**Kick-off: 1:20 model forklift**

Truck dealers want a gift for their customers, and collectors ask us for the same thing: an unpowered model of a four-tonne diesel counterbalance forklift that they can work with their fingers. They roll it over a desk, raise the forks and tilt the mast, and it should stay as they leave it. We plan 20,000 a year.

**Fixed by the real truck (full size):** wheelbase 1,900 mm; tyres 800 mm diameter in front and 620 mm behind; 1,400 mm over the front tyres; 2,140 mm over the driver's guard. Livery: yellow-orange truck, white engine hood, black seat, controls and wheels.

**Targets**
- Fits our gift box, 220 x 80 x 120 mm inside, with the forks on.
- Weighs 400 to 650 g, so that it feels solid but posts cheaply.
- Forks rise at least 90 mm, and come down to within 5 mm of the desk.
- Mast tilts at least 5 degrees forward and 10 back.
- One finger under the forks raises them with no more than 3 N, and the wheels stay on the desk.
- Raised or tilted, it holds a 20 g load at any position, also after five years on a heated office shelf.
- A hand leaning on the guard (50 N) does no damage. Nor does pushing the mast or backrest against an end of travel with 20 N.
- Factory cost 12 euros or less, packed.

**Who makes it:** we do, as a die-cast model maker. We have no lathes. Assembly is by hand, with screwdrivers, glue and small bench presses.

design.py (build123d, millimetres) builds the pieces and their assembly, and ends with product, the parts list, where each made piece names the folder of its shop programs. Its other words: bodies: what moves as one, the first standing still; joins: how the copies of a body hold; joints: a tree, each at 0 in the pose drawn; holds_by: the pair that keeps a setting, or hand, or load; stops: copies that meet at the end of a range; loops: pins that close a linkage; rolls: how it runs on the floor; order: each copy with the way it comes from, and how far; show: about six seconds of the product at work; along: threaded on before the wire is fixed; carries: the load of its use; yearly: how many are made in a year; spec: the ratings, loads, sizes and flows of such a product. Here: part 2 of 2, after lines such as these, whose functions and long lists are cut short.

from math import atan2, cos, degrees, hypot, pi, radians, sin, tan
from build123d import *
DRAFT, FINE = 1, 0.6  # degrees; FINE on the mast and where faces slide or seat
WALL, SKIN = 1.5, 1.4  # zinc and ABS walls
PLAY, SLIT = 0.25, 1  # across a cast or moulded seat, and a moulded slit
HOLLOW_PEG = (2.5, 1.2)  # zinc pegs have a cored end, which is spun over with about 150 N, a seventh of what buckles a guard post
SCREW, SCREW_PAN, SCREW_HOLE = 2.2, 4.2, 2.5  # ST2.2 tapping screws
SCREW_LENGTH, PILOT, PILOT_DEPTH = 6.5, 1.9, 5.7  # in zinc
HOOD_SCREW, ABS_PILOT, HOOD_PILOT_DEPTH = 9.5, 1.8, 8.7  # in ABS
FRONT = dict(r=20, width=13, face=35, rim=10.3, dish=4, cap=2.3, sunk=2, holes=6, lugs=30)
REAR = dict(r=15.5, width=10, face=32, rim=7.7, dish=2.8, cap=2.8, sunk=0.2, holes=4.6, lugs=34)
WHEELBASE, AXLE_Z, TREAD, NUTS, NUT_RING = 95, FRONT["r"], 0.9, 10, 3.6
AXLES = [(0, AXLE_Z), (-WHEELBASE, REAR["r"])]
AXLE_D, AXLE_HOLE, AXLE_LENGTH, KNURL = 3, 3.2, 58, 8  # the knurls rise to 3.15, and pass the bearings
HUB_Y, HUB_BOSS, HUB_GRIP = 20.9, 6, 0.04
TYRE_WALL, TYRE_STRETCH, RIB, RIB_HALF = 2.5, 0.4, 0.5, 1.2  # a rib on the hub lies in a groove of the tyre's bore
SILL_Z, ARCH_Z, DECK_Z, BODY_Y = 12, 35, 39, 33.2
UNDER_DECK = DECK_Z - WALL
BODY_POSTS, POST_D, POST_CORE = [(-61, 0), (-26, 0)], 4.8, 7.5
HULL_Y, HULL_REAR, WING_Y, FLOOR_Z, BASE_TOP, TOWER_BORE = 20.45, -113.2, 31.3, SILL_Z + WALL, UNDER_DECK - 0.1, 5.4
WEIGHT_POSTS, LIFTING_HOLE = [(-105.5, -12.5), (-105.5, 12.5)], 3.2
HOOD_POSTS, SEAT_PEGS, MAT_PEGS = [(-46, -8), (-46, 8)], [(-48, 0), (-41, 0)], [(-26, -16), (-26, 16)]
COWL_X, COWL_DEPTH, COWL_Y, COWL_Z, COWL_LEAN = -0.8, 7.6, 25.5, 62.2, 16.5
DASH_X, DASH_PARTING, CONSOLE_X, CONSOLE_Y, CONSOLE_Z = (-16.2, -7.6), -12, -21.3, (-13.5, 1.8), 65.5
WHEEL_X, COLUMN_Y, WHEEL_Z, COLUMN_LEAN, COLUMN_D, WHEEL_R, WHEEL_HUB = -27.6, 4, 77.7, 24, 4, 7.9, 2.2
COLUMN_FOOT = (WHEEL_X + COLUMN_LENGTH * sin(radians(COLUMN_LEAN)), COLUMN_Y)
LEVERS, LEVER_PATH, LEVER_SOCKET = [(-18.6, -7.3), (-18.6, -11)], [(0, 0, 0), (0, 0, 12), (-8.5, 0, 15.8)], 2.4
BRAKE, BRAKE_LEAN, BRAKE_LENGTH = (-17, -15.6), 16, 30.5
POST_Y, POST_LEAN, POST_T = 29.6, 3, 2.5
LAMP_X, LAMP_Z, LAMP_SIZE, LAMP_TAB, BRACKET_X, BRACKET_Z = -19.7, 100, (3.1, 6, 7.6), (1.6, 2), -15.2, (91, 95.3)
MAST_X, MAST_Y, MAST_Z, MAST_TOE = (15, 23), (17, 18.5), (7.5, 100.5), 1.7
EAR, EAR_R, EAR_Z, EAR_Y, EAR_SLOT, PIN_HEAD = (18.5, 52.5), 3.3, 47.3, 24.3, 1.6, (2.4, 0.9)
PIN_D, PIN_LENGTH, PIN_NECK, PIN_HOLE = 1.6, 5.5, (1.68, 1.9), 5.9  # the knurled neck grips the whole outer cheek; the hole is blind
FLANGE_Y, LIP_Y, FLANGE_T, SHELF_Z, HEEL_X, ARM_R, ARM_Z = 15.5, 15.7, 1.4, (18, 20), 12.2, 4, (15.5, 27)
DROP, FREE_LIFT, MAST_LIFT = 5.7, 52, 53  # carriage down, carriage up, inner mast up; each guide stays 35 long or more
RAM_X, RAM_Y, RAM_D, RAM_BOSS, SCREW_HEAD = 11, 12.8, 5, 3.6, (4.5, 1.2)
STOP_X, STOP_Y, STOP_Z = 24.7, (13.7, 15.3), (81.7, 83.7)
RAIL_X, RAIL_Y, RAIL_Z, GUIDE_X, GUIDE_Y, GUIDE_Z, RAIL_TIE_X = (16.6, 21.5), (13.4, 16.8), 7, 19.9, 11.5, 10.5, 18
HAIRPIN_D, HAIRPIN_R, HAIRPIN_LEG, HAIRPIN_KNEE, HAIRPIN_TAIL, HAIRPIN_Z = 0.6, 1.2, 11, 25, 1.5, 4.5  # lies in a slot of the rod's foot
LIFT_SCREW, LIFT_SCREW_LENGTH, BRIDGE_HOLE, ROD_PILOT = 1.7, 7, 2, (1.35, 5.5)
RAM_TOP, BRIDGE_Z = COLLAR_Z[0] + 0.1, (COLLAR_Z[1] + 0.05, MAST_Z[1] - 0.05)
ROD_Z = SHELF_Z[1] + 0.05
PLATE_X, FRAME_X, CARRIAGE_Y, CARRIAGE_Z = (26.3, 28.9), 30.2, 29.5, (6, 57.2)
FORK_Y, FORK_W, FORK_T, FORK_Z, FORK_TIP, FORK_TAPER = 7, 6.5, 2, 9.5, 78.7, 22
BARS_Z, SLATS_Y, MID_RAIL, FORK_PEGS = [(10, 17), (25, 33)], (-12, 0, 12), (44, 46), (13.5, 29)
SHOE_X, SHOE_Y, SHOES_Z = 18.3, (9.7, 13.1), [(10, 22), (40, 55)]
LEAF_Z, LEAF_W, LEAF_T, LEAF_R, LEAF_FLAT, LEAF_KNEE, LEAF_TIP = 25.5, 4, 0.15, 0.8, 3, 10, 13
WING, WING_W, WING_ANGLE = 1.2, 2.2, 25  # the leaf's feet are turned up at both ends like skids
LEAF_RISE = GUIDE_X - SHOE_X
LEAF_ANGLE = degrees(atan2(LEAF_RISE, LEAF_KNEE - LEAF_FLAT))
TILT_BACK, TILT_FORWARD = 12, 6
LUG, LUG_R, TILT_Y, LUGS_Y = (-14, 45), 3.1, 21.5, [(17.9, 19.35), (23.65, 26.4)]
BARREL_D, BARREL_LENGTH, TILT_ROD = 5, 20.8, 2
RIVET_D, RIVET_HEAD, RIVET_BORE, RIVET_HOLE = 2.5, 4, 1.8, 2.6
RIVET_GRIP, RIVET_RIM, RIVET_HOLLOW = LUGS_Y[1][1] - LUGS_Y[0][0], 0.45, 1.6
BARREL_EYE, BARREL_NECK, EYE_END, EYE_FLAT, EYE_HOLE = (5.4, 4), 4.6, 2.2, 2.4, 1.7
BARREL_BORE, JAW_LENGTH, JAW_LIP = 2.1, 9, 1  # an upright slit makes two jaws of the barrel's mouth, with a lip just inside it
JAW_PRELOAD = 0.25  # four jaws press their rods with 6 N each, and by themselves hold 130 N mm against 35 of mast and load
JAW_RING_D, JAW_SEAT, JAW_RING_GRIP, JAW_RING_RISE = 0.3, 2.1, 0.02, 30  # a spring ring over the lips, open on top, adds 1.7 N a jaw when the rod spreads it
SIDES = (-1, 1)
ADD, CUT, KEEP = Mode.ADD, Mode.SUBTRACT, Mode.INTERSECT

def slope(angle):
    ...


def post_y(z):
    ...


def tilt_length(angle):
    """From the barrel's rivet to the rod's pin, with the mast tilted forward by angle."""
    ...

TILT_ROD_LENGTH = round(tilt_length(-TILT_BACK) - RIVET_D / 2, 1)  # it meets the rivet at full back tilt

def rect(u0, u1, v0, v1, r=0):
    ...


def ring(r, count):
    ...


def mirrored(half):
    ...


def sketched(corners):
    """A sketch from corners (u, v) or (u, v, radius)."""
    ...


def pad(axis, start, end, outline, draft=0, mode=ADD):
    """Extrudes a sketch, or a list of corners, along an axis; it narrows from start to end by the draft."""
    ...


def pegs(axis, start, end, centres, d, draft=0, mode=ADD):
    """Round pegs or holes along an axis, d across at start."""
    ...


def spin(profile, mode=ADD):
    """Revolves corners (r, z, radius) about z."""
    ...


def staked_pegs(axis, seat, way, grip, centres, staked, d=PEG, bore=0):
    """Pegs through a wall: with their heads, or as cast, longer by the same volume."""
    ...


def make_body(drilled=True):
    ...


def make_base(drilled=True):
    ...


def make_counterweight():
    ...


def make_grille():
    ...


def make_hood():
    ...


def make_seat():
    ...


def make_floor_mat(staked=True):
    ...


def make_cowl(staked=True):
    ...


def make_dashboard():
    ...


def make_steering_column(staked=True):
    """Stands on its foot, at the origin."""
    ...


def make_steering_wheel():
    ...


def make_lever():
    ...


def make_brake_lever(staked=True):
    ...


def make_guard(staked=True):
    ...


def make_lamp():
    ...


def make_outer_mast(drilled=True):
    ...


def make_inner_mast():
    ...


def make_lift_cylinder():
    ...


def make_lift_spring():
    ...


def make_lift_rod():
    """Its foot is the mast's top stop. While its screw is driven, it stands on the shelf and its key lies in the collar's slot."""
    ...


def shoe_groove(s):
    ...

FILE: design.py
def make_carriage():
    (x0, x1), (z0, z1), y = PLATE_X, CARRIAGE_Z, CARRIAGE_Y
    with BuildPart() as carriage:
        # Load backrest: a frame with a raised rim, slats and a middle rail
        pad("x", x1, FRAME_X, [(-y, z0), (3 - y, z0), (3 - y, z1 - 2.5), (y - 3, z1 - 2.5), (y - 3, z0), (y, z0), (y, z1, 0.8), (-y, z1, 0.8)], 3)
        y -= 0.6
        pad("x", x1, x0, [(-y, z0), (2 - y, z0), (2 - y, z1 - 2.2), (y - 2, z1 - 2.2), (y - 2, z0), (y, z0), (y, z1 - 0.3), (-y, z1 - 0.3)], 2)
        pad("x", x1, x0 + 0.6, rect(1 - y, y - 1, *MID_RAIL), 2)
        for at in SLATS_Y:
            pad("x", x1, x0 + 0.6, rect(at - 1, at + 1, BARS_Z[1][1] - 1, z1 - 1), 2)
        # Fork bars, and the boss for the friction leaf
        pad("x", x1, x0, rect(-LEAF_FLAT, LEAF_FLAT, BARS_Z[0][0] + 1, BARS_Z[1][1] - 1), 2)
        for a, b in BARS_Z:
            pad("x", x1, x0, rect(1 - y, y - 1, a - 0.1, b + 0.1), 2)
        pegs("x", x0, SHOE_X, [(0, LEAF_Z)], POST_D + 0.2, FINE)
        pegs("x", SHOE_X, SHOE_X + SCREW_LENGTH + 1, [(0, LEAF_Z)], ABS_PILOT, 0.5, CUT)
        for s in SIDES:  # two shoes that hook round each guide, the web between them, and the lug that meets the top stop
            for a, b in SHOES_Z:
                pad("x", x1, SHOE_X, rect(s * SHOE_Y[0], s * SHOE_Y[1], a, b + 0.1), FINE)
            pad("x", x1, RAIL_X[1] + 0.5, rect(s * (SHOE_Y[1] - 2.2), s * SHOE_Y[1], SHOES_Z[0][1] - 1, SHOES_Z[1][0] + 1), FINE)
            pad("x", x0, MAST_X[1] + 0.4, rect(s * (SHOE_Y[1] - 1), s * STOP_Y[1], STOP_Z[0] - FREE_LIFT - 2.5, STOP_Z[0] - FREE_LIFT))
            pad("z", z0, z1, shoe_groove(s), mode=CUT)
        pegs("x", x1, x0, [(s * FORK_Y, z) for s in SIDES for z in FORK_PEGS], HOLLOW_PEG[0] + PLAY, mode=CUT)
    return carriage.part


def make_fork(staked=True):
    (x0, x1), top, hook = PLATE_X, FORK_Z + FORK_T, BARS_Z[1][1] + 0.15
    outline = [(x1, FORK_Z, 1.5), (FORK_TIP - FORK_TAPER, FORK_Z), (FORK_TIP, top - 1), (FORK_TIP, top), (x1 + FORK_T + 0.2, top, 1),
               (x1 + FORK_T + 0.2, hook + 1.8, 1), (x0 + 0.2, hook + 1.8), (x0 + 0.2, hook), (x1, hook)]
    with BuildPart() as fork:
        for s in SIDES:
            pad("y", 0, s * FORK_W / 2, outline, FINE)
        pad("z", 0, 40, mirrored([(x0, FORK_W), (FORK_TIP - FORK_TAPER, FORK_W), (FORK_TIP - 0.1, 1.6, 1.5)]), mode=KEEP)
        staked_pegs("x", x1 + 0.05, -1, x1 - x0 + 0.05, [(0, z) for z in FORK_PEGS], staked, *HOLLOW_PEG)
    return fork.part


def make_friction_leaf():
    """Screwed to the carriage from behind; its feet run on the backs of the guides."""
    shift, w, top = LEAF_T * slope(LEAF_ANGLE / 2), LEAF_W / 2, LEAF_RISE + LEAF_T
    half = [(LEAF_FLAT, 0, LEAF_R + LEAF_T), (LEAF_KNEE, LEAF_RISE, LEAF_R), (LEAF_TIP, LEAF_RISE), (LEAF_TIP, top),
            (LEAF_KNEE - shift, top, LEAF_R + LEAF_T), (LEAF_FLAT - shift, LEAF_T, LEAF_R)]
    with BuildPart() as leaf:
        pad("x", -w, w, half + [(-y, *rest) for y, *rest in reversed(half)])
        with BuildPart() as wings:
            with BuildSketch(Plane.XZ.offset(-LEAF_TIP)):
                with BuildLine():
                    bend = JernArc((w + 0.3, top - LEAF_T / 2), (1, 0), LEAF_R + LEAF_T / 2, -WING_ANGLE)
                    Line((w, top - LEAF_T / 2), bend @ 0)
                    PolarLine(bend @ 1, WING - 0.3 - bend.length, -WING_ANGLE)
                trace(line_width=LEAF_T)
            extrude(amount=WING_W)
            mirror(about=Plane.YZ)
            mirror(about=Plane.XZ)
        pegs("z", 0, LEAF_T, [(0, 0)], SCREW_HOLE, mode=CUT)
    return leaf.part


def barrel_bore(mode):
    """Cored from the rear, right through the eye, and narrowed by a lip inside each jaw."""
    mouth, r, crest, lip = BARREL_LENGTH, BARREL_BORE / 2, BARREL_LENGTH - JAW_LIP, TILT_ROD / 2 - JAW_PRELOAD
    with BuildPart() as bore:
        pegs("x", mouth, -BARREL_EYE[0], [(0, 0)], BARREL_BORE, -0.25)
        for s in SIDES:
            pad("z", -r, r, [(mouth, s * (r + 0.1)), (crest + 0.3, s * lip), (crest - 0.3, s * lip), (crest - 1.3, s * (r + 0.1))], mode=CUT)
    add(bore.part, mode=mode)


def barrel_slit(mode):
    pad("x", BARREL_LENGTH, BARREL_LENGTH - JAW_LENGTH, rect(-SLIT / 2, SLIT / 2, -BARREL_D / 2 - 0.5, BARREL_D / 2 + 0.5), 0.5, mode)

def make_tilt_barrel():
    with BuildPart() as barrel:
        pegs("x", BARREL_NECK, BARREL_LENGTH, [(0, 0)], BARREL_D)
        chamfer(barrel.edges().filter_by(GeomType.CIRCLE), 0.3)
        for s in SIDES:
            pegs("y", 0, s * BARREL_EYE[1] / 2, [(0, 0)], BARREL_EYE[0], DRAFT)
            pad("y", 0, s * BARREL_EYE[1] / 2, rect(0, BARREL_NECK + 0.3, -2, 2), DRAFT)
            pegs("y", s * BARREL_EYE[1] / 2, 0, [(0, 0)], RIVET_D + 0.2, DRAFT, CUT)
        barrel_bore(CUT)
        barrel_slit(CUT)
        jaw_groove(CUT)
    return barrel.part


def jaw_ring_gap(rise):
    """What lies above the ends of the jaw ring, seen along the barrel."""
    return [(0, 0), (5, 5 * slope(rise)), (5, 8), (-5, 8), (-5, 5 * slope(rise))]


def jaw_groove(mode):
    """The seat of the jaw ring. It stops short of the top, so that the ring can't turn."""
    x, w, r = BARREL_LENGTH - JAW_LIP, JAW_RING_D / 2 + 0.05, BARREL_D / 2 + 0.1
    with BuildPart() as groove:
        revolve(Plane.XZ * sketched([(x - w, JAW_SEAT), (x + w, JAW_SEAT), (x + w + 0.05, r), (x - w - 0.05, r)]), Axis.X)
        pad("x", x - 1, x + 1, jaw_ring_gap(JAW_RING_RISE + 4), mode=CUT)
    add(groove.part, mode=mode)


def make_jaw_ring():
    """Bent from wire; its middle is at the origin."""
    with BuildPart() as wire:
        Torus(JAW_SEAT - JAW_RING_GRIP + JAW_RING_D / 2, JAW_RING_D / 2, rotation=(0, 90, 0))
        pad("x", -1, 1, jaw_ring_gap(JAW_RING_RISE), mode=CUT)
    return wire.part


def make_tilt_rod():
    """Plain wire with one end flattened to an eye, which is at the origin."""
    thick, wide, blend = 0.4 * TILT_ROD, 1.96 * TILT_ROD, 1.2 * TILT_ROD
    with BuildPart() as rod:
        pegs("x", -EYE_FLAT - blend, -TILT_ROD_LENGTH, [(0, 0)], TILT_ROD)
        chamfer(rod.edges().sort_by(Axis.X)[0], 0.3)
        pad("x", EYE_END, -EYE_FLAT, rect(-thick / 2, thick / 2, -wide / 2, wide / 2))
        with BuildSketch(Plane.YZ.offset(-EYE_FLAT)):
            Rectangle(thick, wide)
        with BuildSketch(Plane.YZ.offset(-EYE_FLAT - blend)):
            Circle(TILT_ROD / 2)
        loft()
        pegs("y", -1, 1, [(0, 0)], EYE_HOLE, mode=CUT)
    return rod.part


def ear_pin_section():
    r, (head, high), (neck, grip) = PIN_D / 2, PIN_HEAD, PIN_NECK
    return [(0, -PIN_LENGTH), (r - 0.2, -PIN_LENGTH), (r, 0.3 - PIN_LENGTH), (r, -grip - 0.1), (neck / 2, -grip), (neck / 2, 0), (head / 2, 0), (head / 2, high, 0.7), (0, high)]


def make_ear_pin():
    """Its head seats on the ear, which stops the press."""
    return make_round(ear_pin_section())


def make_tilt_rivet(rolled=True):
    r, head, bore = RIVET_D / 2, RIVET_HEAD / 2, RIVET_BORE / 2
    tail = RIVET_GRIP + RIVET_RIM * (head**2 - bore**2) / (r**2 - bore**2)
    end = [(r, RIVET_GRIP), (head, RIVET_GRIP), (head, RIVET_GRIP + RIVET_RIM, 0.3), (bore, RIVET_GRIP + RIVET_RIM)] if rolled else [(r, tail), (bore, tail)]
    with BuildPart() as rivet:
        spin([(0, -0.8), (head, -0.8, 0.3), (head, 0), (r, 0), *end, (bore, RIVET_GRIP - RIVET_HOLLOW), (0, RIVET_GRIP - RIVET_HOLLOW)])
    return rivet.part


def tyre_hollow(size, mode):
    """A ring groove, open toward the truck, which the core leaves straight."""
    h, inner, outer = size["width"] / 2, size["rim"] - TYRE_STRETCH + TYRE_WALL, 0.8 * size["r"]
    spin([(inner - 0.1, -h - 1), (outer + 0.1, -h - 1), (outer - 0.1, h - TYRE_WALL, 0.8), (inner + 0.1, h - TYRE_WALL, 0.8)], mode)


def tyre(size):
    r, h, bore = size["r"], size["width"] / 2, size["rim"] - TYRE_STRETCH
    half = [(bore + RIB, RIB_HALF), (bore, RIB_HALF + RIB), (bore, h - 0.8), (bore + 0.35 * (r - bore), h, 6), (r - 1.6, h - 0.3, 2), (r, h - 1.8, 2)]
    w = 0.1 * pi * r / size["lugs"] + 0.25
    with BuildPart() as rubber:
        spin(mirrored(half))
        tyre_hollow(size, CUT)
        with BuildPart(mode=Mode.PRIVATE) as groove:  # over the shoulder, then slanting to the crown
            pad("x", r - TREAD, r + 1, [(-w, h), (w, h), (w, 0.6 * h), (0.25 * h + w, 0.3), (0.25 * h - w, 0.3), (-w, 0.6 * h)])
            pad("y", -w, w, [(r, h), (r, 0.62 * h), (r - TREAD, 0.62 * h), (0.86 * r, h)])
        for flip in (Rot(), Rot(0, 0, 180 / size["lugs"]) * Rot(180, 0, 0)):
            add([Rot(0, 0, 360 * k / size["lugs"]) * flip * groove.part for k in range(size["lugs"])], mode=CUT)
    return rubber.part


def hub_room(size, mode):
    """The hollow in a hub's back, and the bore that grips the knurl. The axle bottoms in it, which leaves the wheels their end play."""
    h, floor, middle = size["width"] / 2, size["width"] / 2 - size["dish"] - SKIN, size["face"] - size["width"] / 2
    spin([(HUB_BOSS / 2, -h - 1), (size["rim"] - SKIN - 0.1, -h - 1), (size["rim"] - SKIN - 0.3, floor), (HUB_BOSS / 2 + 0.2, floor)], mode)
    pegs("z", HUB_Y - middle, AXLE_LENGTH / 2 - middle, [(0, 0)], AXLE_D - HUB_GRIP, mode=mode)


def hub(size):
    r, h, cap = size["rim"], size["width"] / 2, size["cap"]
    middle, floor, edge, root = size["face"] - h, h - size["dish"], h - 0.5, RIB_HALF + RIB
    with BuildPart() as wheel:
        spin([(0, HUB_Y - middle), (HUB_BOSS / 2 - 0.1, HUB_Y - middle), (HUB_BOSS / 2, -edge), (r - 0.06, -edge), (r, -root), (r + RIB - 0.1, -RIB_HALF), (r + RIB, 0),
              (r + RIB - 0.1, RIB_HALF), (r, root), (r - 0.06, edge, 0.3), (r - 0.9, edge, 0.3), (r - 1, edge - 0.9), (r - 1.8, edge - 1), (r - 2, floor, 0.6),
              (cap + 0.1, floor), (cap, h - size["sunk"], 0.5), (0, h - size["sunk"])])
        hub_room(size, CUT)
        pegs("z", floor, floor - 0.7, ring(size["holes"], 6), 1.1, mode=CUT)
        if size is FRONT:  # drive flange with its nuts
            pegs("z", floor, floor + 0.6, [(0, 0)], 2 * NUT_RING + 2.2, 10)
            pegs("z", floor + 0.6, floor + 1.1, ring(NUT_RING, NUTS), 1, 5)
    return wheel.part


def make_front_tyre():
    return tyre(FRONT)


def make_front_hub():
    return hub(FRONT)


def make_rear_tyre():
    return tyre(REAR)


def make_rear_hub():
    return hub(REAR)


def make_axle():  # knurled at both ends
    with BuildPart() as axle:
        Cylinder(AXLE_D / 2, AXLE_LENGTH)
        chamfer(axle.edges().filter_by(GeomType.CIRCLE), 0.3)
    return axle.part


def make_round(profile):
    """A plain round part, from its section."""
    with BuildPart() as part:
        spin(profile)
    return part.part


def make_lift_screw():
    r, length, (head, high) = LIFT_SCREW / 2, LIFT_SCREW_LENGTH, SCREW_HEAD
    with BuildPart() as screw:
        spin([(0, -length), (r - 0.3, -length), (r, 0.6 - length), (r, 0), (head / 2, 0), (head / 2, 0.3), (1.1, high, 2), (0, high)])
        for u, v in ((1, 0.22), (0.22, 1)):
            pad("z", high, 0.3, rect(-u, u, -v, v), 5, CUT)
    return screw.part


def tapping_screw(length):
    return make_round([(0, -length), (0.2, -length), (SCREW / 2, 1.75 - length), (SCREW / 2, 0), (SCREW_PAN / 2, 0), (SCREW_PAN / 2, 1), (1.4, 1.8), (0, 1.8)])


if __name__ == "__main__":
    screw, hood_screw = tapping_screw(SCREW_LENGTH), tapping_screw(HOOD_SCREW)
    lamp, lever, fork, axle = make_lamp(), make_lever(), make_fork(), make_axle()
    cylinder, lift_rod, lift_spring, lift_screw = make_lift_cylinder(), make_lift_rod(), make_lift_spring(), make_lift_screw()
    barrel, jaw_ring, tilt_rod, rivet, ear_pin = make_tilt_barrel(), make_jaw_ring(), make_tilt_rod(), make_tilt_rivet(), make_ear_pin()
    front_tyre, rear_tyre, front_hub, rear_hub = make_front_tyre(), make_rear_tyre(), make_front_hub(), make_rear_hub()
    tilt_slope = Rot(0, -degrees(atan2(EAR[1] - LUG[1], EAR[0] - LUG[0])), 0)

    def outward(x, y, z):
        return [Pos(x, s * y, z) * Rot(-90 * s, 0, 0) for s in SIDES]

    def rams(z):
        return [Pos(RAM_X, s * RAM_Y, z) for s in SIDES]

    front_wheels = outward(0, FRONT["face"] - FRONT["width"] / 2, AXLE_Z)
    rear_wheels = outward(-WHEELBASE, REAR["face"] - REAR["width"] / 2, REAR["r"])
    screws = [(*at, z) for places, z in ((BODY_POSTS, SILL_Z), (WEIGHT_POSTS, BASE_TOP - WALL)) for at in places]
    assembly = Compound(children=[
        Location() * make_body(),  # Body-1
        Location() * make_base(),  # Base-1
        Location() * make_counterweight(),  # Counterweight-1
        Location() * make_grille(),  # Grille-1
        Location() * make_hood(),  # Hood-1
        Location() * make_seat(),  # Seat-1
        Location() * make_floor_mat(),  # Floor mat-1
        Location() * make_cowl(),  # Cowl-1
        Location() * make_dashboard(),  # Dashboard-1
        Pos(*COLUMN_FOOT, DECK_Z) * make_steering_column(),  # Steering column-1
        Pos(WHEEL_X, COLUMN_Y, WHEEL_Z) * Rot(0, -COLUMN_LEAN, 0) * make_steering_wheel(),  # Steering wheel-1
        *[Pos(*at, CONSOLE_Z) * lever for at in LEVERS],  # Lever
        Pos(*BRAKE, DECK_Z) * make_brake_lever(),  # Brake lever-1
        Location() * make_guard(),  # Guard-1
        *[Pos(LAMP_X, s * (post_y(LAMP_Z) - POST_T / 2), LAMP_Z) * lamp for s in SIDES],  # Lamp
        Location() * make_outer_mast(),  # Outer mast-1
        Location() * make_inner_mast(),  # Inner mast-1
        *[at * cylinder for at in rams(SHELF_Z[1])],  # Lift cylinder
        *[at * lift_rod for at in rams(ROD_Z)],  # Lift rod
        *[at * lift_spring for at in rams(ROD_Z + HAIRPIN_Z)],  # Lift spring
        *[at * lift_screw for at in rams(BRIDGE_Z[1])],  # Lift screw
        Location() * make_carriage(),  # Carriage-1
        *[Pos(0, s * FORK_Y, 0) * fork for s in SIDES],  # Fork
        Pos(SHOE_X - LEAF_T, 0, LEAF_Z) * Rot(0, 90, 0) * make_friction_leaf(),  # Friction leaf-1
        *[at * ear_pin for at in outward(EAR[0], EAR_Y, EAR[1])],  # Ear pin
        *[Pos(LUG[0], s * TILT_Y, LUG[1]) * tilt_slope * barrel for s in SIDES],  # Tilt barrel
        *[Pos(LUG[0], s * TILT_Y, LUG[1]) * tilt_slope * Pos(BARREL_LENGTH - JAW_LIP, 0, 0) * jaw_ring for s in SIDES],  # Jaw ring
        *[Pos(EAR[0], s * TILT_Y, EAR[1]) * tilt_slope * tilt_rod for s in SIDES],  # Tilt rod
        *[at * rivet for at in outward(LUG[0], LUGS_Y[0][0], LUG[1])],  # Tilt rivet
        *[Pos(x, 0, z) * Rot(90, 0, 0) * axle for x, z in AXLES],  # Axle
        *[at * front_hub for at in front_wheels],  # Front hub
        *[at * front_tyre for at in front_wheels],  # Front tyre
        *[at * rear_hub for at in rear_wheels],  # Rear hub
        *[at * rear_tyre for at in rear_wheels],  # Rear tyre
        *[Pos(*at) * Rot(180, 0, 0) * screw for at in screws],  # Screw
        Pos(SHOE_X - LEAF_T, 0, LEAF_Z) * Rot(0, -90, 0) * screw,  # Screw-5
        *[Pos(*at, UNDER_DECK) * Rot(180, 0, 0) * hood_screw for at in HOOD_POSTS],  # Hood screw
    ])

YELLOW, MOULDED_YELLOW, BLACK = "#e59a22 paint", "#e59a22 plastic", "black plastic"
MADE = {
    ("zinc", YELLOW): ["Body", "Base", "Counterweight", "Cowl", "Guard", "Outer mast", "Fork"],
    ("ABS", BLACK): ["Grille", "Seat", "Dashboard", "Steering column", "Steering wheel", "Lever", "Brake lever", "Lamp", "Front hub", "Rear hub"],
    ("ABS", "#ece8e0 plastic"): ["Hood"],
    ("ABS", "#3c3c3e plastic"): ["Floor mat"],
    ("ABS", MOULDED_YELLOW): ["Carriage"],
    ("acetal (POM)", MOULDED_YELLOW): ["Inner mast"],
    ("ABS", "#c4c6c8 plastic"): ["Lift rod"],
    ("acetal (POM)", BLACK): ["Tilt barrel"],
    ("TPE", "black rubber"): ["Front tyre", "Rear tyre"],
    ("brass C260", YELLOW): ["Lift cylinder"],
    ("cold-heading steel C10C", "nickel"): ["Tilt rod", "Tilt rivet", "Axle"],
    ("cold-heading steel C10C", YELLOW): ["Ear pin"],
    ("stainless spring steel 301", "stainless steel"): ["Friction leaf", "Lift spring", "Jaw ring"],
}
pieces = {name: {"folder": name.lower().replace(" ", "_"), "material": material, "finish": finish} for (material, finish), names in MADE.items() for name in names}
for name in ("Guard", "Cowl", "Floor mat", "Steering column", "Brake lever", "Fork", "Tilt rivet"):
    pieces[name]["set"] = True
for name in ("Friction leaf", "Lift spring", "Tilt barrel", "Jaw ring"):
    pieces[name]["flexible"] = True
pieces |= {
    "Screw": {"bought": "TAPPING 2.2x6.5"},
    "Lift screw": {"bought": "truss head tapping screw 1.7x7", "finish": "nickel", "material": "steel", "grams": 0.2,
                   "threads": [{"male": True, "d": LIFT_SCREW, "pitch": -0.6, "from": [0, 0, 0], "to": [0, 0, -LIFT_SCREW_LENGTH]}]},
    "Hood screw": {"bought": "TAPPING 2.2x9.5"},
}
X, Y, Z, BACK, RIGHT, DOWN = [1, 0, 0], [0, 1, 0], [0, 0, 1], [-1, 0, 0], [0, -1, 0], [0, 0, -1]
TILT_WAY = [(EAR[0] - LUG[0]) / tilt_length(0), 0, (EAR[1] - LUG[1]) / tilt_length(0)]
PAIR = ((1, RIGHT, Y), (2, Y, RIGHT))  # copy, outward, inward


def both(*names):
    return [f"{name}-{k}" for name in names for k in (1, 2)]


def put(copies, way=None, travel=0):
    return {"put": copies if isinstance(copies, list) else [copies]} | ({"from": way, "travel": travel} if way else {})


def group(name, *steps):
    return {"group": name, "steps": list(steps)}


product = {
    "name": "Model forklift",
    "yearly": 20000,
    "pieces": pieces,
    "bodies": {
        "frame": ["Body-1"],
        "front wheels": ["Axle-1", *both("Front hub", "Front tyre")],
        "rear wheels": ["Axle-2", *both("Rear hub", "Rear tyre")],
        "mast": ["Outer mast-1", *both("Lift cylinder", "Ear pin")],
        "inner mast": ["Inner mast-1", *both("Lift rod", "Lift spring", "Lift screw")],
        "carriage": ["Carriage-1", "Friction leaf-1", "Screw-5", *both("Fork")],
        **{f"barrel {k}": [f"Tilt barrel-{k}", f"Jaw ring-{k}"] for k in (1, 2)},
        **{f"rod {k}": [f"Tilt rod-{k}"] for k in (1, 2)},
    },
    "joins": [
        ["Grille-1", "Counterweight-1", "glue"], ["Seat-1", "Hood-1", "glue"], ["Dashboard-1", "Cowl-1", "glue"],
        ["Steering column-1", "Dashboard-1", "glue"], ["Steering wheel-1", "Steering column-1", "glue"],
        *[[f"{name}-1", "Body-1", "stake"] for name in ("Guard", "Cowl", "Floor mat", "Steering column", "Brake lever")],
        *[[copy, to, how] for name, to, how in (
            ("Lever", "Dashboard-1", "glue"), ("Lamp", "Guard-1", "glue"), ("Lift cylinder", "Outer mast-1", "glue"), ("Fork", "Carriage-1", "stake"),
            ("Ear pin", "Outer mast-1", "press"), ("Tilt rivet", "Body-1", "stake"),
            ("Front hub", "Axle-1", "press"), ("Rear hub", "Axle-2", "press")) for copy in both(name)],
        *[[f"{end} tyre-{k}", f"{end} hub-{k}", "press"] for end in ("Front", "Rear") for k in (1, 2)],  # stretched over a rib
        *[[f"Jaw ring-{k}", f"Tilt barrel-{k}", "press"] for k in (1, 2)],  # snapped into its groove
    ],
    "joints": [
        {"name": "front axle", "type": "hinge", "on": "frame", "moves": "front wheels", "at": [0, 0, AXLE_Z], "axis": Y},
        {"name": "rear axle", "type": "hinge", "on": "frame", "moves": "rear wheels", "at": [-WHEELBASE, 0, REAR["r"]], "axis": Y},  # it doesn't steer
        {"name": "tilt", "type": "hinge", "on": "frame", "moves": "mast", "at": [0, 0, AXLE_Z], "axis": Y, "range": [-TILT_BACK, TILT_FORWARD],
         "holds_by": ["Tilt barrel-1", "Tilt rod-1"]},  # the second side holds as much, here and in the lift cylinders
        {"name": "extend", "type": "slide", "on": "mast", "moves": "inner mast", "at": [GUIDE_X, 0, STOP_Z[0]], "axis": Z, "range": [0, MAST_LIFT],
         "holds_by": ["Lift spring-1", "Lift cylinder-1"]},
        {"name": "lift", "type": "slide", "on": "inner mast", "moves": "carriage", "at": [GUIDE_X, 0, LEAF_Z], "axis": Z, "range": [-DROP, FREE_LIFT],
         "holds_by": ["Friction leaf-1", "Inner mast-1"]},
        *[{"name": f"swivel {k}", "type": "hinge", "on": "frame", "moves": f"barrel {k}", "at": [LUG[0], s * TILT_Y, LUG[1]], "axis": Y} for k, s in enumerate(SIDES, 1)],
        *[{"name": f"stroke {k}", "type": "slide", "on": f"barrel {k}", "moves": f"rod {k}", "at": [LUG[0], s * TILT_Y, LUG[1]], "axis": TILT_WAY} for k, s in enumerate(SIDES, 1)],
    ],
    "loops": [{"between": [f"rod {k}", "mast"], "at": [EAR[0], s * TILT_Y, EAR[1]], "axis": Y} for k, s in enumerate(SIDES, 1)],
    "stops": [
        {"joint": "tilt", "at": -TILT_BACK, "between": ["Tilt rod-1", "Tilt rivet-1"]},
        {"joint": "tilt", "at": TILT_FORWARD, "between": ["Outer mast-1", "Base-1"]},
        {"joint": "extend", "at": 0, "between": ["Inner mast-1", "Outer mast-1"]},
        {"joint": "extend", "at": MAST_LIFT, "between": ["Lift rod-1", "Outer mast-1"]},
        {"joint": "lift", "at": -DROP, "between": ["Screw-5", "Inner mast-1"]},
        {"joint": "lift", "at": FREE_LIFT, "between": ["Carriage-1", "Inner mast-1"]},
    ],
    "rolls": {"along": X, "wheels": [["front axle", "Front tyre-1"], ["rear axle", "Rear tyre-1"]]},
    "order": [
        put("Body-1"),
        *[step for k in (1, 2) for step in (
            group(f"barrel {k}", put(f"Tilt barrel-{k}"), put(f"Jaw ring-{k}", [TILT_WAY[2], 0, -TILT_WAY[0]], 6)), put(f"@barrel {k}", Z, 15))],
        *[put(f"Tilt rivet-{k}", inward, 12) for k, _, inward in PAIR],
        put("Floor mat-1", Z, 10),
        group("hood", put("Hood-1"), put("Seat-1", Z, 10)), put("@hood", Z, 30), put(both("Hood screw"), DOWN, 35),
        put("Steering column-1", Z, 30), put("Brake lever-1", Z, 10), put("Cowl-1", Z, 45),
        put("Dashboard-1", [-sin(radians(COWL_LEAN)), 0, cos(radians(COWL_LEAN))], 45), put("Lever-1", Z, 10), put("Lever-2", Z, 10),
        put("Steering wheel-1", [-sin(radians(COLUMN_LEAN)), 0, cos(radians(COLUMN_LEAN))], 4),
        group("guard", put("Guard-1"), put(both("Lamp"), X, 10)), put("@guard", Z, 55),
        put("Base-1", DOWN, 30), put(["Screw-1", "Screw-2"], DOWN, 10),
        group("counterweight", put("Counterweight-1"), put("Grille-1", BACK, 15)), put("@counterweight", BACK, 35), put(["Screw-3", "Screw-4"], DOWN, 35),
        group("carriage", put("Carriage-1"), put(both("Fork"), X, 10)),
        group("inner mast", put("Inner mast-1"), put("@carriage", DOWN, 55), put("Friction leaf-1", BACK, 15), put("Screw-5", BACK, 10)),
        *[group(f"ram {k}", put(f"Lift rod-{k}"), put(f"Lift spring-{k}", Y, 6), put(f"Lift cylinder-{k}", DOWN, 80)) for k in (1, 2)],
        group("mast", put("Outer mast-1"), put("@ram 1", X, 20), put("@ram 2", X, 20), put("@inner mast", Z, 100),
              put(both("Lift screw"), Z, 10)),
        put(both("Tilt rod"), TILT_WAY, 15),
        put("@mast", X, 40), put("Axle-1", RIGHT, 60), put("Axle-2", RIGHT, 60),
        *[put(f"Ear pin-{k}", outward, 10) for k, outward, _ in PAIR],
        *[step for end in ("Front", "Rear") for k, outward, _ in PAIR for step in (
            group(f"{end} wheel {k}", put(f"{end} hub-{k}"), put(f"{end} tyre-{k}", outward, 15)), put(f"@{end} wheel {k}", outward, 20))],
    ],

    "show": [
        {"move": {"roll": 60, "lift": -DROP}, "seconds": 1},
        {"move": {"tilt": -8, "lift": FREE_LIFT}, "seconds": 1.3},
        {"move": {"extend": MAST_LIFT}, "seconds": 1.3},
        {"move": {"tilt": TILT_FORWARD}, "seconds": 0.8},
        {"move": {"tilt": 0, "extend": 0, "lift": 0, "roll": 0}, "seconds": 1.8},
    ],
    "carries": [{"on": both("Fork"), "newtons": 0.2}],
    "spec": {
        "size": [197, 70, 107],
        "work": [{"drive": name, "by": "finger", "out": name, "travel": travel, "newtons": 0.2} for name, travel in (("lift", DROP + FREE_LIFT), ("extend", MAST_LIFT))],
        "loads": [{"on": "Guard-1", "newtons": 50, "way": DOWN}, *[{"joint": name, "newtons": 20} for name in ("tilt", "extend", "lift")]],  # a hand leans on the roof, or pushes to a stop
    },
}
